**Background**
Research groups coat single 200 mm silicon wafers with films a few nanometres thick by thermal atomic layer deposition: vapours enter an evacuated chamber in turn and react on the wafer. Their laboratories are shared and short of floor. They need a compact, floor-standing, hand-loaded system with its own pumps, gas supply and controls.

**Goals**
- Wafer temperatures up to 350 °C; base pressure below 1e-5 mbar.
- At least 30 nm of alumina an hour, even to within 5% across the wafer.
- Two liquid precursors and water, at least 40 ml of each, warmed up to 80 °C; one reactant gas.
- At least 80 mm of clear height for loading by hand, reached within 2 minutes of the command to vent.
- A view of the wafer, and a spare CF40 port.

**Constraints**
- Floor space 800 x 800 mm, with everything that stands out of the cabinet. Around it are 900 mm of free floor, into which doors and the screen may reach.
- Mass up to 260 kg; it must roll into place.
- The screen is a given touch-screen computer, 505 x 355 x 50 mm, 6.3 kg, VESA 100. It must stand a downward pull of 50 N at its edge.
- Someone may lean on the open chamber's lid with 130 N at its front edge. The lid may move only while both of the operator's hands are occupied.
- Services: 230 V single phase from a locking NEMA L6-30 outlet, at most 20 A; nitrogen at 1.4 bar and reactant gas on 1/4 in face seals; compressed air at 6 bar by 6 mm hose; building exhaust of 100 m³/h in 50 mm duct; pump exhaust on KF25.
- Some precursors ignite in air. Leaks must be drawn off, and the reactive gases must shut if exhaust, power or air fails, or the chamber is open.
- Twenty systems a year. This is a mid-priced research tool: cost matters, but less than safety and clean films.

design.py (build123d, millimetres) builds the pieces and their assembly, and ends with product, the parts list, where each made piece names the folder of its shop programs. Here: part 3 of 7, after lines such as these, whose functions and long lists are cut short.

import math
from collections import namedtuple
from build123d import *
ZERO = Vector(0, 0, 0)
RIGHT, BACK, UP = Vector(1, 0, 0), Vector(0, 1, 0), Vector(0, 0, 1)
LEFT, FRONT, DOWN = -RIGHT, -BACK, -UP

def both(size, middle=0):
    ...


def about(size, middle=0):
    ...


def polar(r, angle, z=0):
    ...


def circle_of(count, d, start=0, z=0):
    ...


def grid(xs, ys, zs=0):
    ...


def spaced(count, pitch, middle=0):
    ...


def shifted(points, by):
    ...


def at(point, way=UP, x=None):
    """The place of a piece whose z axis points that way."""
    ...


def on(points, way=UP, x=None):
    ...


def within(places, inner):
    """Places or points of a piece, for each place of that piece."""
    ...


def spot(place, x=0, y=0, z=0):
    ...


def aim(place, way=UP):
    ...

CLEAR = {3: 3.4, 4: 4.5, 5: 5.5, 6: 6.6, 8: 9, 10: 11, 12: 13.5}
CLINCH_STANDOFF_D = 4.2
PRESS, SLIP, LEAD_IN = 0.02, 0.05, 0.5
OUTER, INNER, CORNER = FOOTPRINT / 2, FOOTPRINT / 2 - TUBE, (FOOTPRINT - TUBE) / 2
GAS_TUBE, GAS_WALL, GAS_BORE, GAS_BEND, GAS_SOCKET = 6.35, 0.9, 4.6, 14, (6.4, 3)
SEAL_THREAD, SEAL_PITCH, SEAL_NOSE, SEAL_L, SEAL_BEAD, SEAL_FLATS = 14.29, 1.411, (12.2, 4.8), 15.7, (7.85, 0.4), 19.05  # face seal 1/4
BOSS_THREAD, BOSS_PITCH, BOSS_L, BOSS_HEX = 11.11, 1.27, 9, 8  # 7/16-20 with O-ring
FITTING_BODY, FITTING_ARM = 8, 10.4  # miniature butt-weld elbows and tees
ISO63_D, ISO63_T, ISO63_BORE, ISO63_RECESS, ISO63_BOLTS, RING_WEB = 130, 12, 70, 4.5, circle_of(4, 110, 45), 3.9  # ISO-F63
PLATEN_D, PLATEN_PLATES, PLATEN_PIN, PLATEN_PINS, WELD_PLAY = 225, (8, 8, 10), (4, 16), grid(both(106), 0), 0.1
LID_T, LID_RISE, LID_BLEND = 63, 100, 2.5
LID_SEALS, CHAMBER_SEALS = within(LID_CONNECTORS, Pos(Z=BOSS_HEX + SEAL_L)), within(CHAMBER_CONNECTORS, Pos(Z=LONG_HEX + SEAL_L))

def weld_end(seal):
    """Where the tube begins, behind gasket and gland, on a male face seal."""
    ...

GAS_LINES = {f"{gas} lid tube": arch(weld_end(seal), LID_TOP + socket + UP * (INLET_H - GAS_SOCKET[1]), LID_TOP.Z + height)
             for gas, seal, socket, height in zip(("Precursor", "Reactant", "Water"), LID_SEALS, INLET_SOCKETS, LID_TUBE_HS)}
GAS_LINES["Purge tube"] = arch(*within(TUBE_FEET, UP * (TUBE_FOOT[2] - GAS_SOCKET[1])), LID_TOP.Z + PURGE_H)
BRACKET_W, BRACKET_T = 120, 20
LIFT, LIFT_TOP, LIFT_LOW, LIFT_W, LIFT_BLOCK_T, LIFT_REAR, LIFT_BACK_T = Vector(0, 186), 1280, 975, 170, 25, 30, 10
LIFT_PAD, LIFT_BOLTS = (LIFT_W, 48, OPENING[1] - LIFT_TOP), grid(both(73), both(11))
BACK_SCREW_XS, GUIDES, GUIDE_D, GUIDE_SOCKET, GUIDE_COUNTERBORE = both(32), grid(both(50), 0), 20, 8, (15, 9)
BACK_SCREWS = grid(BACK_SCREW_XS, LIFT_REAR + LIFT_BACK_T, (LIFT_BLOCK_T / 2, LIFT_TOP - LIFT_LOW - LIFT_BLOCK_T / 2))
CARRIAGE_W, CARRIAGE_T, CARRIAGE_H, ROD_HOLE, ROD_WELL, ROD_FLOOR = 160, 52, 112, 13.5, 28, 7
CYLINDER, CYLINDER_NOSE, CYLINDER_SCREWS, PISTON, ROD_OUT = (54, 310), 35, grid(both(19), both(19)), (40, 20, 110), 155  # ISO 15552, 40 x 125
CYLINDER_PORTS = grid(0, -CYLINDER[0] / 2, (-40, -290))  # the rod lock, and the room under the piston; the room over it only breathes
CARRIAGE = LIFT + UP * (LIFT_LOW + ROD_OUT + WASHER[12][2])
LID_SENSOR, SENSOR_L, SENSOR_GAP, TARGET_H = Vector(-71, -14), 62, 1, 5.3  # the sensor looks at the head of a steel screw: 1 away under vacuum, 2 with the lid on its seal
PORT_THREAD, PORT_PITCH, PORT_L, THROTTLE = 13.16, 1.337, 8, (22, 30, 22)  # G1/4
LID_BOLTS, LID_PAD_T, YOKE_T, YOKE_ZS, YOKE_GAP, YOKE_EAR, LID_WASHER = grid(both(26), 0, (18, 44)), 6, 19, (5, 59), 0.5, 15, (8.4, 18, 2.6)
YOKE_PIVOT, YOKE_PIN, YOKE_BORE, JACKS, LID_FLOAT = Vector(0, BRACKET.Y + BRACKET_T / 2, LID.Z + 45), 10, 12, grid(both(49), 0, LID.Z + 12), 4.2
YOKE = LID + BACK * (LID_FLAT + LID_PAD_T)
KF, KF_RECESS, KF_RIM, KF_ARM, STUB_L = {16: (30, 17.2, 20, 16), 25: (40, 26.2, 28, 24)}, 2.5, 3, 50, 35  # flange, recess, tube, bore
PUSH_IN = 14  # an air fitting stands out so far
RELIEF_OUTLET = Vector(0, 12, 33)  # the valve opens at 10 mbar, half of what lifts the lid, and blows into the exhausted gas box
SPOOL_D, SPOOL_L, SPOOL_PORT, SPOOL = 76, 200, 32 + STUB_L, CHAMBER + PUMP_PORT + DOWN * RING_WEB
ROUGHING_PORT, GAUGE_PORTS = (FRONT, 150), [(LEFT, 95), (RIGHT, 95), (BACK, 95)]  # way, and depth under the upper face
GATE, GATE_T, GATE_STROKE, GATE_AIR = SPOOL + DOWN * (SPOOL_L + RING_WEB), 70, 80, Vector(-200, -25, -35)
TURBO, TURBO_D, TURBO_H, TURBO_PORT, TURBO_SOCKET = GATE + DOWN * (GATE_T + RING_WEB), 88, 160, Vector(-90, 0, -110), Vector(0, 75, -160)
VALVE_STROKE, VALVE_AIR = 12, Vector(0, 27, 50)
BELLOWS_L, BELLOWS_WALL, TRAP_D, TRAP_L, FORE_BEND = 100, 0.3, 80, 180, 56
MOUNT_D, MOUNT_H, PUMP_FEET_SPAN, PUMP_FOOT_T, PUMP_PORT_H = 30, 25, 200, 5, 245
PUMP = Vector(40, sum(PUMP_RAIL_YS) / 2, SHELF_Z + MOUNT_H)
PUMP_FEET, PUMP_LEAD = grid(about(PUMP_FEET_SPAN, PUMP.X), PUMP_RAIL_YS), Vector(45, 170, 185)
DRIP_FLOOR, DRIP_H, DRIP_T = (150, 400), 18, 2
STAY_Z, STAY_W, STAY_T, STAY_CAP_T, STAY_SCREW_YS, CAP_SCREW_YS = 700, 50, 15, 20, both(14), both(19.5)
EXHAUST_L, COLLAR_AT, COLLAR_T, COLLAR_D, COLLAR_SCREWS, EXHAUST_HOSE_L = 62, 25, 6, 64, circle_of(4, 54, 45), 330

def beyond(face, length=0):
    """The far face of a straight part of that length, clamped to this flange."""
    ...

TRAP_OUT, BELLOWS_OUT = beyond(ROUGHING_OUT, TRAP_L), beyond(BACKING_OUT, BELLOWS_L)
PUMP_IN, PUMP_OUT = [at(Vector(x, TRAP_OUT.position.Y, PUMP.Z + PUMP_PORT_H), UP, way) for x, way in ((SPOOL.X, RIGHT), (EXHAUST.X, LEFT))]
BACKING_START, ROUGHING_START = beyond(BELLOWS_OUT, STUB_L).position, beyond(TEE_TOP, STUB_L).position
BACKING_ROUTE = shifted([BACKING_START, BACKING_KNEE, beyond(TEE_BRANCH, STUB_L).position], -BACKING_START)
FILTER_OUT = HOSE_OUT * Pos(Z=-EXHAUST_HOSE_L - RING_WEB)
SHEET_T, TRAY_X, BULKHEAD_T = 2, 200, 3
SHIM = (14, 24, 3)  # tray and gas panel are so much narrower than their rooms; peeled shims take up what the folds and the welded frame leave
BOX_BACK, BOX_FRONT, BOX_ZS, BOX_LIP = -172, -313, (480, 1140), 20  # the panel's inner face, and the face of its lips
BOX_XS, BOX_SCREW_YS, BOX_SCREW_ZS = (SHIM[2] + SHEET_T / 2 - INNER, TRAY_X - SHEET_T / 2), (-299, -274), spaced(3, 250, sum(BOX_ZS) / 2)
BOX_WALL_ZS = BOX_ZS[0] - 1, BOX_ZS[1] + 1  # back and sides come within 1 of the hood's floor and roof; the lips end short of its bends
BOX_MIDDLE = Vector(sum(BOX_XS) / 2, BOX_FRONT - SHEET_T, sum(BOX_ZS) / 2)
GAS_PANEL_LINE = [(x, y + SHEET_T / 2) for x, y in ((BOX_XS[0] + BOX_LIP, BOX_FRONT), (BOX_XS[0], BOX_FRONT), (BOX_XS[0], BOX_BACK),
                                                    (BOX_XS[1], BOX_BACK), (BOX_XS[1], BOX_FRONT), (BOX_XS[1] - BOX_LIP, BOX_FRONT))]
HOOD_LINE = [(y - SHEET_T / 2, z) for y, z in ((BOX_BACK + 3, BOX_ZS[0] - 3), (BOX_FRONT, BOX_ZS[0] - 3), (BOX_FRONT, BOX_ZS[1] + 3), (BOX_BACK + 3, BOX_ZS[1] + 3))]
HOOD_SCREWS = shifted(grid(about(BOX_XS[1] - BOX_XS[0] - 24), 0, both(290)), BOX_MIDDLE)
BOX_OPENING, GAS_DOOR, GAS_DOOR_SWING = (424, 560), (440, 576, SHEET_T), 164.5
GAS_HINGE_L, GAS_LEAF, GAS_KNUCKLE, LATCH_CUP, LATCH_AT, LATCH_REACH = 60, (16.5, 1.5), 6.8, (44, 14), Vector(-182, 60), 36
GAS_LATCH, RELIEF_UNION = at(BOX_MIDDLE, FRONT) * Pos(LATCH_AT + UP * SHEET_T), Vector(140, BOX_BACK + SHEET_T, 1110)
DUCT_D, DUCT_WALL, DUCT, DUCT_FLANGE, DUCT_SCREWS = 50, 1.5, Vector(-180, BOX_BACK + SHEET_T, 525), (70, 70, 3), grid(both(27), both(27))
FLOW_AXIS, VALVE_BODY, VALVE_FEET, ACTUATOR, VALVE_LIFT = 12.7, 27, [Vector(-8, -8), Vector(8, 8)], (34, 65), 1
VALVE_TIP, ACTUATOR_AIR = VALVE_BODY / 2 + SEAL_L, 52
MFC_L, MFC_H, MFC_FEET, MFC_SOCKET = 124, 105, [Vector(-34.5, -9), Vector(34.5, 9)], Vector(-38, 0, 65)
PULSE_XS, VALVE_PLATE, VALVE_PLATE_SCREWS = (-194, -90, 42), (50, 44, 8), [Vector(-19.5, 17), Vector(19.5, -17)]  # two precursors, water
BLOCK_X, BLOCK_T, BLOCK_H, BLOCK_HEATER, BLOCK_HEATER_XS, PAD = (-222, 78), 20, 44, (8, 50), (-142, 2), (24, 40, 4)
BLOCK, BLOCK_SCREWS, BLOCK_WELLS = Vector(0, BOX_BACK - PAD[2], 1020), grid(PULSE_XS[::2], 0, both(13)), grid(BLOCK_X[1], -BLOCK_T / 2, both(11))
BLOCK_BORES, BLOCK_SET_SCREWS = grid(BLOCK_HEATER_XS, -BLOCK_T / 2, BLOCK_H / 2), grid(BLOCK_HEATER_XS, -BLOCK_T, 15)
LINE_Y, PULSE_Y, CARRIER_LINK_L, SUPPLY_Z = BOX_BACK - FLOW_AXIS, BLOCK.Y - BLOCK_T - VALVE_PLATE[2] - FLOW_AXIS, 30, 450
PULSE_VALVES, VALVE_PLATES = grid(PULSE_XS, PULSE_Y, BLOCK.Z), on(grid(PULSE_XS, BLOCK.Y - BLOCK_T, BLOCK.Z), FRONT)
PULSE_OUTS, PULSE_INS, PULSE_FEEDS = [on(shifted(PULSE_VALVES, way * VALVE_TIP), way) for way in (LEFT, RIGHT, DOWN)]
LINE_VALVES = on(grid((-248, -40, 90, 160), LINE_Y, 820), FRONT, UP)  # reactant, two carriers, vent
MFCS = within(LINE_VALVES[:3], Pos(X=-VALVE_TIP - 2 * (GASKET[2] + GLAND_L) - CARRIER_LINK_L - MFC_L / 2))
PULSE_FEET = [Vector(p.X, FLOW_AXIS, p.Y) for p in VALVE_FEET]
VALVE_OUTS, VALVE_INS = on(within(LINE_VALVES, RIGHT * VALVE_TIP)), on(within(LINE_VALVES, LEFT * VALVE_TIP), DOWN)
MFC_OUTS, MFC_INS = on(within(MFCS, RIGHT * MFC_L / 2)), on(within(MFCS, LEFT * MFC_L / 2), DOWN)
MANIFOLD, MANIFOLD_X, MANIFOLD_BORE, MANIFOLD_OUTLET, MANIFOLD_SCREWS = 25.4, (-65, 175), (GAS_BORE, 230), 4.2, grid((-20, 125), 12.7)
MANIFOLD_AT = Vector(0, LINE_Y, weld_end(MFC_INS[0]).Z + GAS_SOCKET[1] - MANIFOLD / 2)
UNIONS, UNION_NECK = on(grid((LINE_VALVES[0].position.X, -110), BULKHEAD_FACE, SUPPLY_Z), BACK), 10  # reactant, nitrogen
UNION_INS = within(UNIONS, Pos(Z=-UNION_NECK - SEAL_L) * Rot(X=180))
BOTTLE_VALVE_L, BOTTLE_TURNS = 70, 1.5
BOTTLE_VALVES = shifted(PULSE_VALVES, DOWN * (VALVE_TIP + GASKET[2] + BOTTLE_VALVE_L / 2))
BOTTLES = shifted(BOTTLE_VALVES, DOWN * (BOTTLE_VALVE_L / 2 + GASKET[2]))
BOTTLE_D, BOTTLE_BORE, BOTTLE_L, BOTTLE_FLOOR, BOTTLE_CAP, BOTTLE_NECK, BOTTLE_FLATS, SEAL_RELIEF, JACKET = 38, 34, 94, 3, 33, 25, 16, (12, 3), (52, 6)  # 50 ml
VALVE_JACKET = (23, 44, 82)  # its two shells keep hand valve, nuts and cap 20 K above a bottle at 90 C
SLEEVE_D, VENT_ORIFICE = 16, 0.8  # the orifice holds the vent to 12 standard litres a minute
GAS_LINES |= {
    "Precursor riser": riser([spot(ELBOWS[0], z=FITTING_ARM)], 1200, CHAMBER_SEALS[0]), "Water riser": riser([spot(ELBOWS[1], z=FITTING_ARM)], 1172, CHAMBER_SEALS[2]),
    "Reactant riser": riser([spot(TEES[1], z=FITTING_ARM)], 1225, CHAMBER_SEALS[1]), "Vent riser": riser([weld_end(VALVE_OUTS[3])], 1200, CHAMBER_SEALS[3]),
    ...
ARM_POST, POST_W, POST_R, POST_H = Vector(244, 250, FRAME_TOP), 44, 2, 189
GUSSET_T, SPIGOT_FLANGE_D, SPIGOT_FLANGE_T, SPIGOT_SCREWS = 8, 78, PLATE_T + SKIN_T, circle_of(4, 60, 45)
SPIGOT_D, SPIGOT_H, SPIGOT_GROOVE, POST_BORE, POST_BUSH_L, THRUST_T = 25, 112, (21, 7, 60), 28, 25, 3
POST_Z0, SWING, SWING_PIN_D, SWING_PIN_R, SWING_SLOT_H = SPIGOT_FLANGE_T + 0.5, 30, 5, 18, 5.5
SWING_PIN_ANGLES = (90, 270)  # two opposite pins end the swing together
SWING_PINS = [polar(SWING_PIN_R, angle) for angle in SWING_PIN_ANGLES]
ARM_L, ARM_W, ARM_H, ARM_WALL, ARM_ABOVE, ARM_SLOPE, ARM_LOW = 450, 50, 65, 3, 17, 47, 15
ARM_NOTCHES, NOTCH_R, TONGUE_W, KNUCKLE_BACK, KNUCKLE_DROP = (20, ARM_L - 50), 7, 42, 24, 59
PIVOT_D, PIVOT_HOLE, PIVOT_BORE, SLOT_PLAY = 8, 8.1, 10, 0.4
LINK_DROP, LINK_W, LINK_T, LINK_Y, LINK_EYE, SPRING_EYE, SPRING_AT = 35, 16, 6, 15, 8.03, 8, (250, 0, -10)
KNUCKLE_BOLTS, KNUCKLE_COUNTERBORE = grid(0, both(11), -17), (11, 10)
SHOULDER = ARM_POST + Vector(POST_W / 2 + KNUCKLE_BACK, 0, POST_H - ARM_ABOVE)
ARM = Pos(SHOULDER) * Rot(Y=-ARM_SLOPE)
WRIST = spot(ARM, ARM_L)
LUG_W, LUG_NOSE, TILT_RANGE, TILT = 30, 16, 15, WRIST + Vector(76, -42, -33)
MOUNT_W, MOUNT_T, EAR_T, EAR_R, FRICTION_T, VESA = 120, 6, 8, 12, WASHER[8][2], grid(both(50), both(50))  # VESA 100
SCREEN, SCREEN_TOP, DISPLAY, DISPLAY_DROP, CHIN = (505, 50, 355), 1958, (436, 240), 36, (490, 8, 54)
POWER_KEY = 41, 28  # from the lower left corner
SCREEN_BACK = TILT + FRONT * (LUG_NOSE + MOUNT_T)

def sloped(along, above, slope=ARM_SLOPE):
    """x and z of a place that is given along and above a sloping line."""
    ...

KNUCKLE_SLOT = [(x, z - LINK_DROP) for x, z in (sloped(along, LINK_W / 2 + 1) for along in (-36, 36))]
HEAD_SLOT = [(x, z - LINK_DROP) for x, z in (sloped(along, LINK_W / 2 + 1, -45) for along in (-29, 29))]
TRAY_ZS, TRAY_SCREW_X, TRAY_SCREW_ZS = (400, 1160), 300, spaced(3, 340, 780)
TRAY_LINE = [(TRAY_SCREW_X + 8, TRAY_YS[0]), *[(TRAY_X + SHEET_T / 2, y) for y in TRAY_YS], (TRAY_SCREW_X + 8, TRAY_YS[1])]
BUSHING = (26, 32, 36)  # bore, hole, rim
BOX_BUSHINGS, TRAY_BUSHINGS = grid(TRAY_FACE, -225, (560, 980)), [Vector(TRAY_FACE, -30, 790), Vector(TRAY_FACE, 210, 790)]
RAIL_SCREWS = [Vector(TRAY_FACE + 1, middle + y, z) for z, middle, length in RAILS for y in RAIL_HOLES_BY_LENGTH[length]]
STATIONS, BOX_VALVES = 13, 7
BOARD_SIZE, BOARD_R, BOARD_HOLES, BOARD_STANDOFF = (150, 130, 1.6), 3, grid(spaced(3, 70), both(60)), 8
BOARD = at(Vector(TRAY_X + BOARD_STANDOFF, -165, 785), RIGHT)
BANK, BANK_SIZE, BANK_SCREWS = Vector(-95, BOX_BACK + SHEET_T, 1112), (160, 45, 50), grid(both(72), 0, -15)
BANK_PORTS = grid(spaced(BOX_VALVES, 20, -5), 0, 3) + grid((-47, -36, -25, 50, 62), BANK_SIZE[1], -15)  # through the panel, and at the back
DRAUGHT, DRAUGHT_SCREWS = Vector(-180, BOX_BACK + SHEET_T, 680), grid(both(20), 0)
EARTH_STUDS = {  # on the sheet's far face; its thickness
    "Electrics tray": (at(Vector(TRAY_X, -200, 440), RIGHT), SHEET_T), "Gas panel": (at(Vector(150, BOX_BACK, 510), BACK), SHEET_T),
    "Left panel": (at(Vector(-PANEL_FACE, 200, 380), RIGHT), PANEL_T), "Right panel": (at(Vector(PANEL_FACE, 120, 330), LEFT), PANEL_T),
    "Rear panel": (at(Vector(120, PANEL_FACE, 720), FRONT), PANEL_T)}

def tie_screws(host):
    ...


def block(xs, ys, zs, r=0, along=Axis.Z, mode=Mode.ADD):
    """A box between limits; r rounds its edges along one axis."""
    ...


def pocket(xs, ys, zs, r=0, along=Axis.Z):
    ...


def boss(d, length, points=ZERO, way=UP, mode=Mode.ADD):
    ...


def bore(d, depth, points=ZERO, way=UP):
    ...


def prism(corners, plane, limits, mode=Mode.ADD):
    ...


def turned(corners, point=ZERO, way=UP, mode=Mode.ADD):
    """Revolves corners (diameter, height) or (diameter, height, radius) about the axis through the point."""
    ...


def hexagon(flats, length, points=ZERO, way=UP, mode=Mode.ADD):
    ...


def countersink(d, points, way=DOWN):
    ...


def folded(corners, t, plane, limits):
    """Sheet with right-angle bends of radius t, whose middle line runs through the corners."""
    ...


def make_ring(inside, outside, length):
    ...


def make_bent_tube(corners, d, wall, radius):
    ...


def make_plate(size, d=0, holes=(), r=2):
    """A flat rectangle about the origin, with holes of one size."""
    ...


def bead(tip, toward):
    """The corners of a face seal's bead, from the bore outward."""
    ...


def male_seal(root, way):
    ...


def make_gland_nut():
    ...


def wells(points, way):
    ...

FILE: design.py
def lift_block(front, toward):
    """Head or foot; its rod side lies on z = 0 and its metal toward that way."""
    block(about(LIFT_W), (front, LIFT_REAR), (0, toward.Z * LIFT_BLOCK_T))
    for guide in GUIDES:
        turned([(0, 0), (GUIDE_D + 2 * LEAD_IN, 0), (GUIDE_D, LEAD_IN), (GUIDE_D, GUIDE_SOCKET), (0, GUIDE_SOCKET)], guide, toward, Mode.SUBTRACT)
    bore(CLEAR[8], LIFT_BLOCK_T, GUIDES, toward)
    bore(*GUIDE_COUNTERBORE, shifted(GUIDES, toward * LIFT_BLOCK_T), -toward)
    bore(6, 12, grid(BACK_SCREW_XS, LIFT_REAR, toward.Z * LIFT_BLOCK_T / 2), FRONT)


def make_lift_head():
    with BuildPart() as head:
        lift_block(3 - CARRIAGE_T / 2, UP)
        bore(CLEAR[8], LIFT_BLOCK_T, LIFT_BOLTS)
        bore(*GUIDE_COUNTERBORE, LIFT_BOLTS)
    return head.part


def make_lift_foot():
    with BuildPart() as foot:
        lift_block(-LIFT_REAR, DOWN)
        for d, holes in ((CYLINDER_NOSE, ZERO), (CLEAR[6], CYLINDER_SCREWS), (12, LID_SENSOR)):
            bore(d, LIFT_BLOCK_T, holes, DOWN)
    return foot.part


def make_lift_back():
    with BuildPart() as back:
        block(about(BRACKET_W - 20), (LIFT_REAR, LIFT_REAR + LIFT_BACK_T), (0, LIFT_TOP - LIFT_LOW))
        bore(CLEAR[6], LIFT_BACK_T, BACK_SCREWS, FRONT)
    return back.part


def make_lift_cylinder():
    (side, length), (d, height, under) = CYLINDER, PISTON
    with BuildPart() as cylinder:
        block(about(side - 4), about(side - 4), (-length, 0), 8)
        for zs in ((-under, 0), (-length, 40 - length)):
            block(about(side), about(side), zs, 5)
        boss(CYLINDER_NOSE - 0.1, 20)
        boss(12, PUSH_IN, [CYLINDER_PORTS[0], Vector(0, -side / 2, 15 - under)], FRONT)
        bore(PORT_THREAD, PORT_L + 3, CYLINDER_PORTS[1], BACK)
        bore(5, side / 2, CYLINDER_PORTS[1], BACK)
        bore(8, 50, UP * (CYLINDER_PORTS[1].Z - 4))
        bore(16.1, under + 20, DOWN * under)
        bore(d + 0.1, 125 + height, DOWN * under, DOWN)
        bore(6, 16, CYLINDER_SCREWS, DOWN)
    return cylinder.part


def make_speed_controller():
    """Two needles, each with its check valve: one meters the air going in, the other the air coming out."""
    w, t, h = THROTTLE
    with BuildPart() as controller:
        block(about(w), (-t, 0), about(h), 3, Axis.Y)
        boss(PORT_THREAD, PORT_L, way=BACK)
        boss(10, t + PUSH_IN, way=FRONT)
        for way in (LEFT, RIGHT):
            turned([(0, 0), (6, 0), (6, 7), (11, 7), (11, 12), (0, 12)], way * w / 2 + FRONT * t / 2, way)
        bore(2.5, PORT_L + t + PUSH_IN, BACK * PORT_L, FRONT)
    return controller.part


def make_lift_piston():
    d, height, under = PISTON
    with BuildPart() as piston:
        turned([(0, -under - height), (d, -under - height), (d, -under), (16, -under), (16, ROD_OUT), (12, ROD_OUT), (12, ROD_OUT + 26), (0, ROD_OUT + 26)])
    return piston.part


LIFT_FOOT, LIFT_HEAD, YOKE_BACK = LIFT + UP * (LIFT_LOW + LIFT_BLOCK_T), LIFT + UP * (LIFT_TOP - LIFT_BLOCK_T), YOKE + BACK * YOKE_T
YOKE_PIVOTS = [at(YOKE_PIVOT + way * BRACKET_W / 2, way) for way in (LEFT, RIGHT)]
SENSOR_FACE = CARRIAGE + LID_SENSOR + DOWN * (TARGET_H + LID_RISE + SENSOR_GAP)
AIR_CYLINDER = "air cylinder ISO 15552, 40 x 125, with end cushions and spring-applied rod lock"


# ================================================================ pump stack and foreline
def kf_back(size):
    flange, _, tube, _ = KF[size]
    return [(flange, KF_RIM), (tube, round(KF_RIM + (flange - tube) / 2 * math.tan(math.radians(15)), 2))]


def kf_end(size, length, face=ZERO, way=UP):
    """A clamp flange with so much tube behind it."""
    flange, recess, tube, inside = KF[size]
    turned([(recess, 0), (flange, 0), *kf_back(size), (tube, length), (inside, length), (inside, KF_RECESS), (recess, KF_RECESS)], face, way)


def make_kf_stub(size):
    with BuildPart() as stub:
        kf_end(size, STUB_L)
    return stub.part


def make_centring_ring(lips, inside, web):
    with BuildPart() as ring:
        turned([(inside, -2), (lips, -2), (lips, 0), (web, 0), (web, RING_WEB), (lips, RING_WEB), (lips, RING_WEB + 2), (inside, RING_WEB + 2)])
    return ring.part


def make_kf_clamp(size, side):
    """One jaw of a hinged clamp; that on side 1 carries the wing nut."""
    flange, _, tube, _ = KF[size]
    flank = [(d, RING_WEB / 2 + KF_RIM + (flange - d) / 2 * math.tan(math.radians(15))) for d in (tube + 3, flange + 4)]
    half = [(flange + 11, 8), (tube + 3, 8), *flank]
    with BuildPart() as clamp:
        turned(half + [(d, -z) for d, z in reversed(half)])
        block((flange / 2 + 3, flange / 2 + 16), both(7), both(6))
        boss(8, 12, Vector(flange / 2 + 11, 7), BACK)
        block(both(9, flange / 2 + 11), (17, 26), both(1.5), 3)
        pocket(both(2 * flange), (0, -side * flange), both(flange))
    return clamp.part


def make_spool_tube():
    with BuildPart() as tube:
        add(make_ring(ISO63_BORE, SPOOL_D, SPOOL_L - ISO63_T))
        for size, (way, depth) in zip((25, 16, 16, 16), (ROUGHING_PORT, *GAUGE_PORTS)):
            bore(KF[size][2], SPOOL_D, UP * (SPOOL_L - ISO63_T / 2 - depth), way)
    return tube.part


def make_spool_flange():
    with BuildPart() as flange:
        add(make_ring(ISO63_BORE, ISO63_D, ISO63_T))
        bore(SPOOL_D + 2 * WELD_PLAY, ISO63_T, UP * ISO63_T / 2)
        bore(CLEAR[8], ISO63_T, ISO63_BOLTS)
    return flange.part


def make_gauge(d, length):
    with BuildPart() as gauge:
        kf_end(16, 20)
        turned([(0, 20), (d, 20, 2), (d, length, 2), (0, length)])
    return gauge.part


def make_relief_valve():
    with BuildPart() as valve:
        add(make_gauge(28, 45))
        boss(13, PUSH_IN, RELIEF_OUTLET, BACK)
    return valve.part


def make_relief_union():
    with BuildPart() as union:
        hexagon(17, 5)
        boss(13, PUSH_IN)
        boss(12, 9, way=DOWN)
        bore(6, PUSH_IN + 9, DOWN * 9)
    return union.part


def make_gate_valve():
    middle = DOWN * GATE_T / 2
    with BuildPart() as valve:
        boss(ISO63_D, GATE_T, way=DOWN)
        block((-140, 0), both(52), both(18, middle.Z), 6)
        block((-260, -140), both(25), both(25, middle.Z), 6, Axis.X)
        boss(10, PUSH_IN, GATE_AIR, FRONT)
        bore(ISO63_BORE, GATE_T, way=DOWN)
        pocket((-39 - GATE_STROKE, 39), both(39.1), both(4.05, middle.Z))
        bore(10.1, 240, middle, LEFT)
        bore(8, 16, ISO63_BOLTS, DOWN)
        bore(8, 16, shifted(ISO63_BOLTS, DOWN * GATE_T))
    return valve.part


def make_gate():
    with BuildPart() as gate:
        block(both(39), both(39), both(4, -GATE_T / 2), 20)
        boss(10, 150, DOWN * GATE_T / 2, LEFT)
    return gate.part


def make_turbo_pump():
    with BuildPart() as pump:
        turned([(ISO63_BORE, 0), (ISO63_D, 0), (ISO63_D, -ISO63_T), (TURBO_D, -ISO63_T), (TURBO_D, -TURBO_H), (0, -TURBO_H), (0, -140), (12.1, -140), (12.1, -124), (ISO63_BORE, -124)])
        block(both(26), (40, 95), (-TURBO_H, -70), 4)  # its drive
        kf_end(25, 50, TURBO_PORT, RIGHT)
        bore(KF[25][3], 60, TURBO_PORT, RIGHT)
        bore(CLEAR[8], ISO63_T, ISO63_BOLTS, DOWN)
    return pump.part


def make_turbo_rotor():
    with BuildPart() as rotor:
        turned([(0, -140), (12, -140), (12, -100), (34, -100), (34, -14), (0, -14)])
        with Locations(*[Rot(Z=angle) * Pos(24, 0, -20) * Rot(X=35) for angle in range(0, 360, 30)]):
            Box(19, 9, 1)
    return rotor.part


def make_angle_valve():
    with BuildPart() as valve:
        block(both(23), both(23), (-24, 32), 5)
        boss(2 * VALVE_AIR.Y, 58, UP * 32)
        boss(10, PUSH_IN + 2, VALVE_AIR + FRONT * 2, BACK)
        for way in (DOWN, RIGHT):
            kf_end(25, 30, way * KF_ARM, -way)
            bore(KF[25][3], KF_ARM, way=way)
        turned([(0, -18), (36, -18), (36, 20), (8.1, 20), (8.1, 55), (44.1, 55), (44.1, 63 + VALVE_STROKE), (0, 63 + VALVE_STROKE)], mode=Mode.SUBTRACT)
    return valve.part


def make_poppet():
    with BuildPart() as poppet:
        turned([(0, -18), (30, -18), (30, -13), (8, -13), (8, 56), (44, 56), (44, 63), (0, 63)])
    return poppet.part


def make_foreline_trap():
    with BuildPart() as trap:
        turned([(KF[25][3], 24), (TRAP_D, 24, 6), (TRAP_D, TRAP_L - 24, 6), (KF[25][3], TRAP_L - 24), (KF[25][3], TRAP_L - 27), (TRAP_D - 6, TRAP_L - 27), (TRAP_D - 6, 27), (KF[25][3], 27)])
        turned([(TRAP_D, 40), (TRAP_D + 8, 42), (TRAP_D + 8, 52), (TRAP_D, 54)])  # the band that opens it
        kf_end(25, 25)
        kf_end(25, 25, UP * TRAP_L, DOWN)
    return trap.part


def make_bellows(length):
    folds = [(KF[25][3] + 1 + 9 * (k % 2), z) for k, z in enumerate(range(10, length - 9, 5))]
    with BuildPart() as bellows:
        turned(folds + [(d + 2 * BELLOWS_WALL, z) for d, z in reversed(folds)])
        kf_end(25, 10)
        kf_end(25, 10, UP * length, DOWN)
    return bellows.part


def make_foreline_tee():
    with BuildPart() as tee:
        for way in (DOWN, UP, RIGHT):
            kf_end(25, KF_ARM - 14, way * KF_ARM, -way)
        block(both(15), both(15), both(15))
        for way in (DOWN, UP, RIGHT):
            bore(KF[25][3] - (way == RIGHT), KF_ARM, way=way)
    return tee.part


def make_roughing_pipe():
    return make_ring(KF[25][3], KF[25][2], round(beyond(TRAP_OUT, STUB_L).position.Z - ROUGHING_START.Z, 1))


def make_backing_pipe():
    tube, inside = KF[25][2:]
    return make_bent_tube(BACKING_ROUTE, tube, (tube - inside) / 2, FORE_BEND)


def make_foreline_stay():
    length = TRAY_X - SPOOL.X
    with BuildPart() as stay:
        block((0.5, length), about(STAY_W), about(STAY_T))
        bore(KF[25][2], STAY_T, DOWN * STAY_T / 2)
        bore(4, 12, grid(0.5, CAP_SCREW_YS), RIGHT)
        bore(5, 12, grid(length, STAY_SCREW_YS), LEFT)
    return stay.part


def make_stay_cap():
    with BuildPart() as cap:
        block((-STAY_CAP_T, -0.5), about(STAY_W), about(STAY_T))
        bore(KF[25][2], STAY_T, DOWN * STAY_T / 2)
        bore(CLEAR[4], STAY_CAP_T, grid(0, CAP_SCREW_YS), LEFT)
    return cap.part


def make_vane_pump():
    ports, feet = [face.position - PUMP for face in (PUMP_IN, PUMP_OUT)], shifted(PUMP_FEET, Vector(-PUMP.X, -PUMP.Y))
    with BuildPart() as pump:
        block(both(78), (-180, 30), (PUMP_FOOT_T, 215), 18, Axis.Y)  # oil box
        boss(30, 4, Vector(0, -180, 90), FRONT)  # sight glass
        boss(150, 250, Vector(0, 30, 85), BACK)  # motor
        block(both(PUMP_LEAD.X), both(50, PUMP_LEAD.Y), (140, 205), 6)
        block(both(40), both(20, feet[1].Y), (0, 30))
        for foot in feet[:2]:
            block(about(PUMP_FEET_SPAN + 30), both(20, foot.Y), (0, PUMP_FOOT_T), 6)
        for port in ports:
            kf_end(25, 32, port, DOWN)
        bore(KF[25][3], 60, ports, DOWN)
        bore(CLEAR[6], PUMP_FOOT_T, feet)
    return pump.part


def make_rubber_mount():
    with BuildPart() as mount:
        turned([(0, -12), (6, -12), (6, 0), (MOUNT_D, 0), (MOUNT_D, MOUNT_H), (6, MOUNT_H), (6, MOUNT_H - 9), (0, MOUNT_H - 9)])
    return mount.part


def drip_tray_form(inset, height):
    with BuildPart() as form:
        with BuildSketch(Plane.XY.offset(inset)):
            RectangleRounded(*[size - 2 * inset for size in DRIP_FLOOR], 20 - inset)
        extrude(amount=height - inset, taper=-5)
        fillet(form.faces().sort_by(Axis.Z)[0].edges(), 6 - inset)
    return form.part


def make_drip_tray():
    with BuildPart() as tray:
        add(drip_tray_form(0, DRIP_H))
        add(drip_tray_form(DRIP_T, DRIP_H), mode=Mode.SUBTRACT)
    return tray.part


def make_mist_filter():
    outlet = FILTER_OUT.position - beyond(PUMP_OUT).position
    with BuildPart() as mist_filter:
        turned([(0, 24), (60, 24, 5), (60, 106, 5), (0, 106)])
        kf_end(25, 25)
        kf_end(25, 26, outlet, FRONT)
        bore(54, 72, UP * 29)
        bore(KF[25][3], 30)
        bore(KF[25][3], 30, outlet, FRONT)
    return mist_filter.part


def make_exhaust_nipple():
    with BuildPart() as nipple:
        kf_end(25, COLLAR_AT)
        kf_end(25, EXHAUST_L - COLLAR_AT, UP * EXHAUST_L, DOWN)
        with Locations(UP * COLLAR_AT):
            add(make_ring(KF[25][3], COLLAR_D, COLLAR_T))
        bore(4, COLLAR_T, shifted(COLLAR_SCREWS, UP * COLLAR_AT))
    return nipple.part


FKM, WEB_MIDDLE, STAY = ("rubber FKM", "black rubber"), Pos(Z=RING_WEB / 2), Vector(ROUGHING_START.X, ROUGHING_START.Y, STAY_Z)
GATE_VALVE, ANGLE_VALVE = "gate valve ISO-F63, bellows sealed, air to open, spring to shut", "angle valve KF25, bellows sealed, air to open, spring to shut"
TURBO_PUMP = "turbo pump 70 l/s, ISO-F63, with brushless motor and its drive, 24 V 110 W"

# ================================================================ gas box
def make_gas_panel():
    through = [*within(LINE_VALVES, VALVE_FEET), *within(MFCS, MFC_FEET), *shifted(BLOCK_SCREWS, BLOCK), *shifted(MANIFOLD_SCREWS, MANIFOLD_AT), *shifted(BANK_SCREWS, BANK),
               *shifted(DRAUGHT_SCREWS, DRAUGHT)]
    with BuildPart() as panel:
        folded(GAS_PANEL_LINE, SHEET_T, Plane.XY, BOX_WALL_ZS)
        for zs in zip(BOX_ZS, BOX_WALL_ZS):
            pocket(both(INNER), (BOX_FRONT, BOX_FRONT + 4 * SHEET_T), zs)
        for d, holes in ((CLEAR[4], through), (4, within(at(DUCT, BACK), DUCT_SCREWS) + tie_screws("Gas panel")), (DUCT_D - 2 * DUCT_WALL, [DUCT]), (8, [DRAUGHT]),
                         (12, shifted(BANK_PORTS[:BOX_VALVES], BANK)), (12.5, [RELIEF_UNION])):
            bore(d, SHEET_T, [Vector(p.X, BOX_BACK, p.Z) for p in holes], BACK)
        bore(CLEAR[5], SHEET_T, grid(SHIM[2] - INNER, BOX_SCREW_YS[0], BOX_SCREW_ZS), RIGHT)
        bore(CLEAR[4], SHEET_T, grid(TRAY_X, BOX_SCREW_YS[1], BOX_SCREW_ZS), LEFT)
        bore(BUSHING[1], 2 * SHEET_T, BOX_BUSHINGS, LEFT)
        bore(4, 2 * SHEET_T, HOOD_SCREWS, BACK)
        stud_hole("Gas panel")
    return panel.part


def make_gas_hood():
    with BuildPart() as hood:
        folded(HOOD_LINE, SHEET_T, Plane.YZ, BOX_XS)
        pocket(about(BOX_OPENING[0], BOX_MIDDLE.X), (BOX_MIDDLE.Y, BOX_FRONT), about(BOX_OPENING[1], BOX_MIDDLE.Z), 10, Axis.Y)
        bore(CLEAR[4], SHEET_T, HOOD_SCREWS, BACK)
        # the slots for the lines also let in the air that the exhaust draws
        for name, corners in GAS_LINES.items():
            if name.endswith(("riser", "supply")):
                line, z = (corners[-3], BOX_ZS[1]) if name.endswith("riser") else (corners[-2], BOX_ZS[0])
                width = 4 + (SLEEVE_D if line.Y < LINE_Y - 1 else GAS_TUBE)
                pocket(about(width, line.X), (line.Y - width / 2, 0), both(6, z), 4)
    return hood.part


def make_gas_door():
    return make_plate(GAS_DOOR, LATCH_CUP[0] + 2 * WELD_PLAY, [LATCH_AT], 8)


def make_gas_hinge_leaf(side):
    """The hood's leaf (side 1) has the outer knuckles and the pin; the door's leaf is swaged to lie on the door."""
    (width, t), room, middle = GAS_LEAF, about(GAS_KNUCKLE + 0.4), GAS_HINGE_L / 4
    y = SHEET_T if side > 0 else 0
    with BuildPart() as leaf:
        block((0, side * width), (y, y + t), about(GAS_HINGE_L))
        boss(GAS_KNUCKLE, GAS_HINGE_L, DOWN * GAS_HINGE_L / 2)
        for zs in [both(middle + 0.05)] if side > 0 else [(-GAS_HINGE_L, -middle), (middle, GAS_HINGE_L)]:
            pocket(room, room, zs)
        boss(3.5 if side > 0 else 3.6, GAS_HINGE_L, DOWN * GAS_HINGE_L / 2, mode=Mode.ADD if side > 0 else Mode.SUBTRACT)
    return leaf.part


def make_latch_cup():
    d, depth = LATCH_CUP
    with BuildPart() as cup:
        turned([(8.1, -depth), (d, -depth), (d, -SHEET_T - 1.5), (d + 8, -SHEET_T - 1.5), (d + 8, -SHEET_T), (d, -SHEET_T), (d, 0), (d - 3, 0), (d - 3, 3 - depth), (8.1, 3 - depth)])
        block((2, 10), (2, 10), (3 - depth, 6 - depth))  # stops the wing at each end of its quarter turn
    return cup.part


def make_latch_cam():
    """Wing, spindle and the cranked tongue that draws the door against the hood."""
    depth, knee, grip = LATCH_CUP[1], LATCH_CUP[0] / 2 + 2, 2 * SHEET_T
    with BuildPart() as cam:
        block(both(15), both(2), (3.1 - depth, 0))
        boss(8, 5, DOWN * (depth + 2))
        boss(3.6, 2, UP * (2 - depth))
        prism([(7, -depth - 0.1), (-knee, -depth - 0.1), (-knee, -grip), (-LATCH_REACH, -grip), (-LATCH_REACH, -grip - 3), (-knee - 3, -grip - 3), (-knee - 3, -depth - 3), (7, -depth - 3)], Plane.XZ, both(7))
    return cam.part


def make_duct():
    return make_ring(DUCT_D - 2 * DUCT_WALL, DUCT_D, OUTER - 2 - DUCT.Y)


def make_duct_flange():
    with BuildPart() as flange:
        add(make_plate(DUCT_FLANGE, CLEAR[4], DUCT_SCREWS, 6))
        bore(DUCT_D + 2 * WELD_PLAY, DUCT_FLANGE[2])
    return flange.part


def make_spacer_pad():
    return make_plate(PAD, CLEAR[4], [BACK * p.Z for p in BLOCK_SCREWS[:2]])


def make_valve_block():
    with BuildPart() as heated:
        block(BLOCK_X, (-BLOCK_T, 0), about(BLOCK_H))
        bore(4, 10, shifted(within(VALVE_PLATES, VALVE_PLATE_SCREWS), -BLOCK), BACK)
        bore(4, 8, BLOCK_SCREWS, FRONT)
        bore(BLOCK_HEATER[0], BLOCK_H, BLOCK_BORES, DOWN)
        bore(4, BLOCK_T / 2, BLOCK_SET_SCREWS, BACK)
        wells(BLOCK_WELLS, LEFT)
    return heated.part


def make_valve_plate():
    with BuildPart() as plate:
        add(make_plate(VALVE_PLATE, CLEAR[4], VALVE_FEET + VALVE_PLATE_SCREWS))
        countersink(4, VALVE_FEET, UP)
    return plate.part


def valve_actuator(way):
    """The air cylinder over the seat, with its fitting and its breather."""
    d, top = ACTUATOR
    turned([(0, 10), (22, 10), (22, 28), (d, 28), (d, top, 2), (0, top)])
    boss(9, d / 2 + PUSH_IN, UP * ACTUATOR_AIR, way)
    turned([(0, 4), (8.1, 4), (8.1, 40), (28.1, 40), (28.1, 47 + VALVE_LIFT), (3, 47 + VALVE_LIFT), (3, top), (0, top)], mode=Mode.SUBTRACT)


def valve_passages(stem, inlet, *outlets):
    """The inlet comes up through the seat; the outlets leave the bowl round it."""
    bore(16, 4, stem * 4, stem)
    bore(GAS_BORE - 0.2, 5, -stem, stem)
    bore(GAS_BORE, 40, -inlet, inlet)
    for way in outlets:
        bore(4, 5, way * 5.5 - stem, stem)
        bore(GAS_BORE, 40, way * 4.5, way)


def make_valve_stem():
    with BuildPart() as stem:
        turned([(0, 4), (6, 4), (8, 6), (8, 41), (28, 41), (28, 46), (20, 47), (0, 47)])
    return stem.part


def make_line_valve():
    with BuildPart() as valve:
        block(about(VALVE_BODY), about(VALVE_BODY), both(FLOW_AXIS))
        valve_actuator(RIGHT)
        for way in (LEFT, RIGHT):
            male_seal(way * VALVE_BODY / 2, way)
        valve_passages(UP, LEFT, RIGHT)
        bore(4, 7, shifted(VALVE_FEET, DOWN * FLOW_AXIS))
    return valve.part


def make_pulse_valve():
    """The carrier sweeps the bowl; the seat shuts the bottle's port."""
    with BuildPart() as valve:
        block(about(VALVE_BODY), both(FLOW_AXIS), about(VALVE_BODY))
        valve_actuator(FRONT)
        for way in (LEFT, RIGHT, DOWN):
            male_seal(way * VALVE_BODY / 2, way)
        valve_passages(UP, DOWN, LEFT, RIGHT)
        bore(4, 7, PULSE_FEET, FRONT)
    return valve.part


def make_flow_controller():
    body = MFC_L - 2 * SEAL_L
    with BuildPart() as controller:
        block(about(body), both(14), both(FLOW_AXIS))
        block(both(MFC_SOCKET.X), both(14), (FLOW_AXIS, MFC_H - FLOW_AXIS), 3)
        for way in (LEFT, RIGHT):
            male_seal(way * body / 2, way)
        bore(GAS_BORE, body, LEFT * body / 2, RIGHT)
        bore(4, 7, shifted(MFC_FEET, DOWN * FLOW_AXIS))
    return controller.part


def make_bottle_valve():
    with BuildPart() as valve:
        block(both(12), both(12), both(13))
        boss(10, BOTTLE_VALVE_L - 10, DOWN * (BOTTLE_VALVE_L / 2 - 5))
        with Locations(*[at(way * BOTTLE_VALVE_L / 2, -way) for way in (UP, DOWN)]):
            add(make_gland_nut())
        boss(20, 32, way=FRONT)
        bore(8, 26, FRONT * 6, FRONT)
        valve_passages(FRONT, DOWN, UP)
    return valve.part


def make_bottle_knob():
    with BuildPart() as knob:
        turned([(0, 4), (6, 4), (8, 6), (8, 36), (32, 36), (32, 50, 3), (0, 50)], way=FRONT)
        bore(6, 14, [Vector(p.X, -36, p.Y) for p in circle_of(6, 35)], FRONT)
    return knob.part


def make_bottle_cap():
    (nose, length), (root, relief), spigot = SEAL_NOSE, SEAL_RELIEF, BOTTLE_BORE - WELD_PLAY
    with BuildPart() as cap:
        turned([*bead(0, 1), (nose, -SEAL_BEAD[1]), (nose, -length), (SEAL_THREAD, -length - 1), (SEAL_THREAD, relief - SEAL_L), (root, relief - SEAL_L), (root, -SEAL_L),
                (19, -SEAL_L), (19, -BOTTLE_NECK), (BOTTLE_D, -BOTTLE_NECK), (BOTTLE_D, -BOTTLE_CAP), (spigot, -BOTTLE_CAP), (spigot, -BOTTLE_CAP - 3), (GAS_BORE, -BOTTLE_CAP - 3)])
        for side in both(1):
            pocket((side * BOTTLE_FLATS / 2, side * BOTTLE_D), about(BOTTLE_D), (-BOTTLE_NECK, -SEAL_L))
    return cap.part


def make_bottle_cup():
    floor = BOTTLE_FLOOR - BOTTLE_L
    with BuildPart() as cup:
        turned([(0, -BOTTLE_L), (BOTTLE_D - 2, -BOTTLE_L), (BOTTLE_D, 1 - BOTTLE_L), (BOTTLE_D, -BOTTLE_CAP), (BOTTLE_BORE, -BOTTLE_CAP), (BOTTLE_BORE, floor), (0, floor)])
    return cup.part


def make_bottle_jacket():
    (d, floor), top = JACKET, (BOTTLE_VALVES[0] - BOTTLES[0]).Z - VALVE_JACKET[2] / 2
    with BuildPart() as jacket:
        turned([(0, -BOTTLE_L - floor), (d, -BOTTLE_L - floor, 3), (d, top), (BOTTLE_D - 1, top), (BOTTLE_D - 1, -BOTTLE_L), (0, -BOTTLE_L)])
    return jacket.part


def make_jacket_shell():
    """Two of them are buttoned round the hand valve and its nuts, from the bottle's jacket up to the heated block."""
    inside, d, length = VALVE_JACKET
    with BuildPart() as shell:
        boss(d, length, DOWN * length / 2)
        bore(inside, length, DOWN * length / 2)
        pocket(both(11.8), both(11.8), both(13))
        bore(20, d, way=FRONT)
        pocket((-d, 0), both(d), both(length))
    return shell.part


def make_line_sleeve(name):
    """From the nut on the pulse valve, round the elbow, to the nut under the chamber."""
    start, *corners, end = GAS_LINES[name]
    elbow, reach = start + DOWN * FITTING_ARM, FITTING_ARM + 4
    with BuildPart() as sleeve:
        add(make_bent_tube([start, *corners, end + UP * 4], SLEEVE_D, (SLEEVE_D - GAS_TUBE) / 2, GAS_BEND))
        block((elbow.X - 9, elbow.X + reach), both(9, elbow.Y), (elbow.Z - 9, start.Z), 4)
        pocket(*[about(FITTING_BODY, middle) for middle in elbow])
        bore(GAS_TUBE, FITTING_ARM, elbow)
        bore(GAS_TUBE, reach, elbow, RIGHT)
    return sleeve.part


def make_gas_link(length):
    return make_ring(GAS_TUBE - 2 * GAS_WALL, GAS_TUBE, round(length, 1))


def make_valve_link():
    return make_gas_link(weld_end(PULSE_OUTS[1]).X - weld_end(PULSE_INS[0]).X)


def make_carrier_link():
    return make_gas_link(CARRIER_LINK_L)


def make_vent_link():
    return make_gas_link(weld_end(VALVE_INS[3]).Z - weld_end(MFC_INS[0]).Z)


def make_manifold():
    outlets = grid([valve.position.X for valve in LINE_VALVES[1:]], 0, MANIFOLD / 2)
    with BuildPart() as manifold:
        block(MANIFOLD_X, about(MANIFOLD), about(MANIFOLD))
        for sizes in (MANIFOLD_BORE, GAS_SOCKET):
            bore(*sizes, RIGHT * MANIFOLD_X[0], RIGHT)
        for sizes in ((MANIFOLD_OUTLET, MANIFOLD / 2), GAS_SOCKET):
            bore(*sizes, outlets, DOWN)
        bore(4, 5, MANIFOLD_SCREWS, FRONT)
    return manifold.part


def make_gas_union():
    with BuildPart() as union:
        hexagon(SEAL_FLATS, BOSS_HEX)
        boss(SEAL_THREAD, UNION_NECK, way=DOWN)
        bore(GAS_BORE, UNION_NECK + BOSS_HEX, DOWN * UNION_NECK)
        male_seal(UP * BOSS_HEX, UP)
        male_seal(DOWN * UNION_NECK, DOWN)
    return union.part


def behind_panel(points):
    return on([Vector(p.X, BOX_BACK + SHEET_T, p.Z) for p in points], BACK)


NUT_SEALS = [*CHAMBER_SEALS, *VALVE_OUTS, *VALVE_INS, *MFC_OUTS, *MFC_INS, *UNION_INS, *PULSE_OUTS, *PULSE_INS]
LINE_SEALS, VENT_SEAL = [*NUT_SEALS, *PULSE_FEEDS, *on(BOTTLES)], VALVE_INS[3]
LINE_VALVE, PULSE_VALVE = "diaphragm valve, face seal 1/4 in, air to open, spring to shut", "three-port ALD diaphragm valve, face seal 1/4 in, 200 C, air to open, spring to shut"
BOTTLE_VALVE, HEATER_RUBBER = "bellows-sealed hand valve, female face seal 1/4 in", ("silicone", "#b5482a rubber")
HEATING_JACKET = "heating jacket for a bottle with two buttoned shells for its valve, 230 V 60 W, three fifths in the shells, with thermocouple and thermal fuse"
GAS_HINGE, QUARTER_TURN = "weld-on butt hinge 60 x 33, half swaged", "flush quarter-turn latch with wing and detent, in a weld-in cup"


# ================================================================ screen and its arm
def make_spigot():
    d, (root, width, middle) = SPIGOT_D - SLIP, SPIGOT_GROOVE
    low, high = about(width, middle)
    with BuildPart() as spigot:
        turned([(0, 0), (SPIGOT_FLANGE_D, 0), (SPIGOT_FLANGE_D, SPIGOT_FLANGE_T), (d, SPIGOT_FLANGE_T, 1), (d, low), (root, low), (root, high), (d, high),
                (d, SPIGOT_H - 1), (d - 2, SPIGOT_H), (0, SPIGOT_H)])
        bore(CLEAR[6], SPIGOT_FLANGE_T, SPIGOT_SCREWS)
        countersink(6, shifted(SPIGOT_SCREWS, UP * SPIGOT_FLANGE_T))
        bore(SWING_PIN_D - PRESS, SPIGOT_FLANGE_T, SWING_PINS)
    return spigot.part


def make_thrust_pad():
    return make_ring(0, POST_BORE - 0.4, THRUST_T)


def make_arm_post():
    bolts, play = shifted(KNUCKLE_BOLTS, Vector(-POST_W / 2, 0, SHOULDER.Z - ARM_POST.Z)), math.degrees(SLOT_PLAY / 2 / SWING_PIN_R)
    with BuildPart() as post:
        block(about(POST_W), about(POST_W), (POST_Z0, POST_H), POST_R)
        turned([(0, POST_Z0), (POST_BORE + 2 * LEAD_IN, POST_Z0), (POST_BORE, POST_Z0 + LEAD_IN), (POST_BORE, SPIGOT_H + THRUST_T), (0, SPIGOT_H + THRUST_T)], mode=Mode.SUBTRACT)
        with BuildSketch(Plane.XY.offset(POST_Z0)):
            for middle in SWING_PIN_ANGLES:
                SlotArc(Edge.make_three_point_arc(*[polar(SWING_PIN_R, angle) for angle in spaced(3, SWING - play, middle)]), SWING_PIN_D + SLOT_PLAY)
        extrude(amount=SWING_SLOT_H, dir=UP, mode=Mode.SUBTRACT)
        bore(CLEAR[6], POST_W, bolts, RIGHT)
        bore(*KNUCKLE_COUNTERBORE, bolts, RIGHT)
        bore(6, POST_W, UP * SPIGOT_GROOVE[2], BACK)
    return post.part


def tongue_pivots(floor, side, *slots):
    """The arm's bore and the link's pin hole; each slot (y, width) lies on one side of the line floor."""
    a, b = (Vector(end) for end in floor)
    out = UP.cross(b - a) * side
    bore(PIVOT_BORE, TONGUE_W, FRONT * TONGUE_W / 2, BACK)
    bore(PIVOT_D - PRESS, TONGUE_W, Vector(0, -TONGUE_W / 2, -LINK_DROP), BACK)
    for y, width in slots:
        prism([tuple(p)[:2] for p in (a, b, b + out, a + out)], Plane.XZ, about(width + SLOT_PLAY, -y), Mode.SUBTRACT)


def make_knuckle():
    """The arm's top wall lands on one of its two slopes at each end of the travel."""
    roof, half = ARM_ABOVE - ARM_WALL, math.radians(ARM_SLOPE - ARM_LOW) / 2
    nose, back = sloped(20, roof, ARM_LOW), (roof - KNUCKLE_BACK * math.sin(math.radians(ARM_SLOPE))) / math.cos(math.radians(ARM_SLOPE))
    with BuildPart() as knuckle:
        prism([(-KNUCKLE_BACK, -KNUCKLE_DROP), (2, -KNUCKLE_DROP), (nose[0], -44), nose, (*sloped(roof * math.tan(half), roof), 20), (-KNUCKLE_BACK, back)], Plane.XZ, about(TONGUE_W))
        tongue_pivots(KNUCKLE_SLOT, -1, (LINK_Y, LINK_T), (0, SPRING_EYE))
        bore(6, 13, shifted(KNUCKLE_BOLTS, LEFT * KNUCKLE_BACK), RIGHT)
    return knuckle.part


def arm_heel():
    return [(-32, ARM_ABOVE - ARM_H), (-22, 0), (-15, ARM_ABOVE)]


def make_arm():
    low, end, side = ARM_ABOVE - ARM_H, ARM_L + 14, FRONT * ARM_W / 2
    with BuildPart() as arm:
        prism([*arm_heel(), (end, ARM_ABOVE), (end, low)], Plane.XZ, about(ARM_W))
        pocket(both(2 * ARM_L), about(ARM_W - 2 * ARM_WALL), (low + ARM_WALL, ARM_ABOVE - ARM_WALL))
        for xs in ((-ARM_L, ARM_NOTCHES[0]), (ARM_NOTCHES[1], 2 * ARM_L)):
            pocket(xs, about(ARM_W - 2 * ARM_WALL), (low, low + ARM_WALL), NOTCH_R)
        bore(PIVOT_HOLE, ARM_W, [side, side + RIGHT * ARM_L], BACK)
        bore(PIVOT_D + 2, ARM_W, spot(ARM.inverse(), *(WRIST + DOWN * LINK_DROP)) + side, BACK)
        bore(PIVOT_D - PRESS, ARM_W, side + SPRING_AT, BACK)
        bore(4, ARM_WALL, within(ARM.inverse(), tie_screws("Arm")), FRONT)
    return arm.part


def make_arm_link():
    with BuildPart() as link:
        with BuildSketch(), Locations(RIGHT * ARM_L / 2):
            SlotCenterToCenter(ARM_L, LINK_W)
        extrude(amount=LINK_T)
        bore(LINK_EYE, LINK_T, [ZERO, RIGHT * ARM_L])
    return link.part


def lug_nose():
    """y and z of the two flats that end the screen's tilt."""
    knee = polar(LUG_NOSE, 180 - TILT_RANGE)
    return [(-LUG_NOSE, -LUG_W / 2), (-LUG_NOSE, 0), (knee.X, knee.Y), (knee.X + (LUG_W / 2 - knee.Y) * math.tan(math.radians(TILT_RANGE)), LUG_W / 2)]


def make_arm_head():
    lug, r = TILT - WRIST, ARM_ABOVE - ARM_WALL - 1
    (left, right), (low, high) = about(LUG_W, lug.X), about(LUG_W, lug.Z)
    with BuildPart() as head:
        prism([(-r, low, 12), (right, low), (right, high), (left, high, 8), (r, r), (-r, r, r)], Plane.XZ, about(TONGUE_W))
        prism([(0, low), *[(lug.Y + y, lug.Z + z) for y, z in lug_nose()], (0, high)], Plane.YZ, (left, right))
        tongue_pivots(HEAD_SLOT, -1, (LINK_Y, LINK_T))
        bore(PIVOT_BORE, LUG_W, lug + LEFT * LUG_W / 2, RIGHT)
    return head.part


def make_screen_mount():
    axis, inside = MOUNT_T + LUG_NOSE, LUG_W / 2 + FRICTION_T
    with BuildPart() as mount:
        add(make_plate((MOUNT_W, MOUNT_W, MOUNT_T), CLEAR[4], VESA, 8))
        for way in (LEFT, RIGHT):
            block((way.X * inside, way.X * (inside + EAR_T)), both(EAR_R), (0, axis))
            boss(2 * EAR_R, EAR_T, way * inside + UP * axis, way)
            bore(PIVOT_HOLE, EAR_T, way * inside + UP * axis, way)
    return mount.part


def make_spring_half(d, length, inside=0):
    """Tube or rod of the gas spring, from its eye along z."""
    with BuildPart() as half:
        boss(15, SPRING_EYE, LEFT * SPRING_EYE / 2, RIGHT)
        block(about(SPRING_EYE), both(5), (0, 36))
        boss(d, length - 36, UP * 36)
        bore(LINK_EYE, SPRING_EYE, LEFT * SPRING_EYE / 2, RIGHT)
        if inside:
            bore(inside, length, UP * 50)
    return half.part


def make_computer():
    (w, t, h), top = SCREEN, SCREEN_TOP - TILT.Z
    with BuildPart() as computer:
        block(about(w), (-t, 0), (top - h, top), 12, Axis.Y)
        chamfer(computer.faces().sort_by(Axis.Y)[-1].edges(), 10)
        pocket(about(DISPLAY[0] + 3), (-t, 4 - t), about(DISPLAY[1] + 3, top - DISPLAY_DROP - DISPLAY[1] / 2))
        key_x, key_z = POWER_KEY[0] - w / 2, top - h + POWER_KEY[1]
        pocket(both(13.5, key_x), (-t, 3 - t), both(6.5, key_z), 6, Axis.Y)
        block(both(12, key_x), (-t - 3, 3 - t), both(5, key_z), 4.5, Axis.Y)
        for x in spaced(16, 20):  # vents
            pocket(about(6, x), (-3, 0), (top - 60, top - 25))
        bore(4, 8, within(at(ZERO, BACK), VESA), FRONT)
    return computer.part


def make_display():
    top = SCREEN_TOP - TILT.Z - DISPLAY_DROP
    with BuildPart() as display:
        block(about(DISPLAY[0]), (2 - SCREEN[1], 4 - SCREEN[1]), (top - DISPLAY[1], top))
    return display.part


def make_screen_foot():
    (w, t, h), top = CHIN, SCREEN_TOP - TILT.Z - SCREEN[2]
    with BuildPart() as foot:
        prism([(-w / 2, top), (-w / 2, top - h, 30), (w / 2, top - h, 30), (w / 2, top)], Plane.XZ, (SCREEN[1] - 4 - t, SCREEN[1] - 4))
    return foot.part


LINK_PINS, SPRING_PIN, VESA_FACE = shifted([SHOULDER, WRIST], DOWN * LINK_DROP), spot(ARM, *SPRING_AT), at(SCREEN_BACK, BACK)
SPRING_WAY, EAR_OUTSIDE = (SPRING_PIN - LINK_PINS[0]).normalized(), LUG_W / 2 + FRICTION_T + EAR_T
BUSH, COMPUTER, GAS_SPRING = ("phosphor bronze", "bronze"), "touch-screen computer 20 in, VESA 100, RS485, 24 V 60 W", "gas spring 10/22, 1100 N, with eyes"


# ================================================================ panels, electrics and air
def stud_hole(sheet):
    place, t = EARTH_STUDS[sheet]
    bore(5, t, place.position, aim(place))


def make_electrics_tray():
    with BuildPart() as tray:
        folded(TRAY_LINE, SHEET_T, Plane.XY, TRAY_ZS)
        for d, holes in ((4, RAIL_SCREWS + tie_screws("Electrics tray") + grid(0, BOX_SCREW_YS[1], BOX_SCREW_ZS)), (CLINCH_STANDOFF_D, within(BOARD, BOARD_HOLES)),
                         (CLEAR[5], shifted(grid(0, STAY_SCREW_YS), STAY)), (BUSHING[1], BOX_BUSHINGS + TRAY_BUSHINGS)):
            bore(d, SHEET_T, [Vector(TRAY_X, p.Y, p.Z) for p in holes], RIGHT)
        bore(CLEAR[5], 2 * INNER, grid(TRAY_SCREW_X, -INNER, TRAY_SCREW_ZS), BACK)
        stud_hole("Electrics tray")
    return tray.part


def make_shim():
    """It hangs over its screw."""
    with BuildPart() as shim:
        add(make_plate(SHIM, CLEAR[5], [ZERO]))
        pocket(about(CLEAR[5]), (-SHIM[1], 0), (0, SHIM[2]))
    return shim.part


def make_bushing(grip):
    inside, hole, rim = BUSHING
    with BuildPart() as bushing:
        turned([(inside, 2), (rim, 2), (rim, 0), (hole, 0), (hole, -grip), (rim - 2, -grip), (hole - 1, -grip - 3), (inside, -grip - 3)])
    return bushing.part
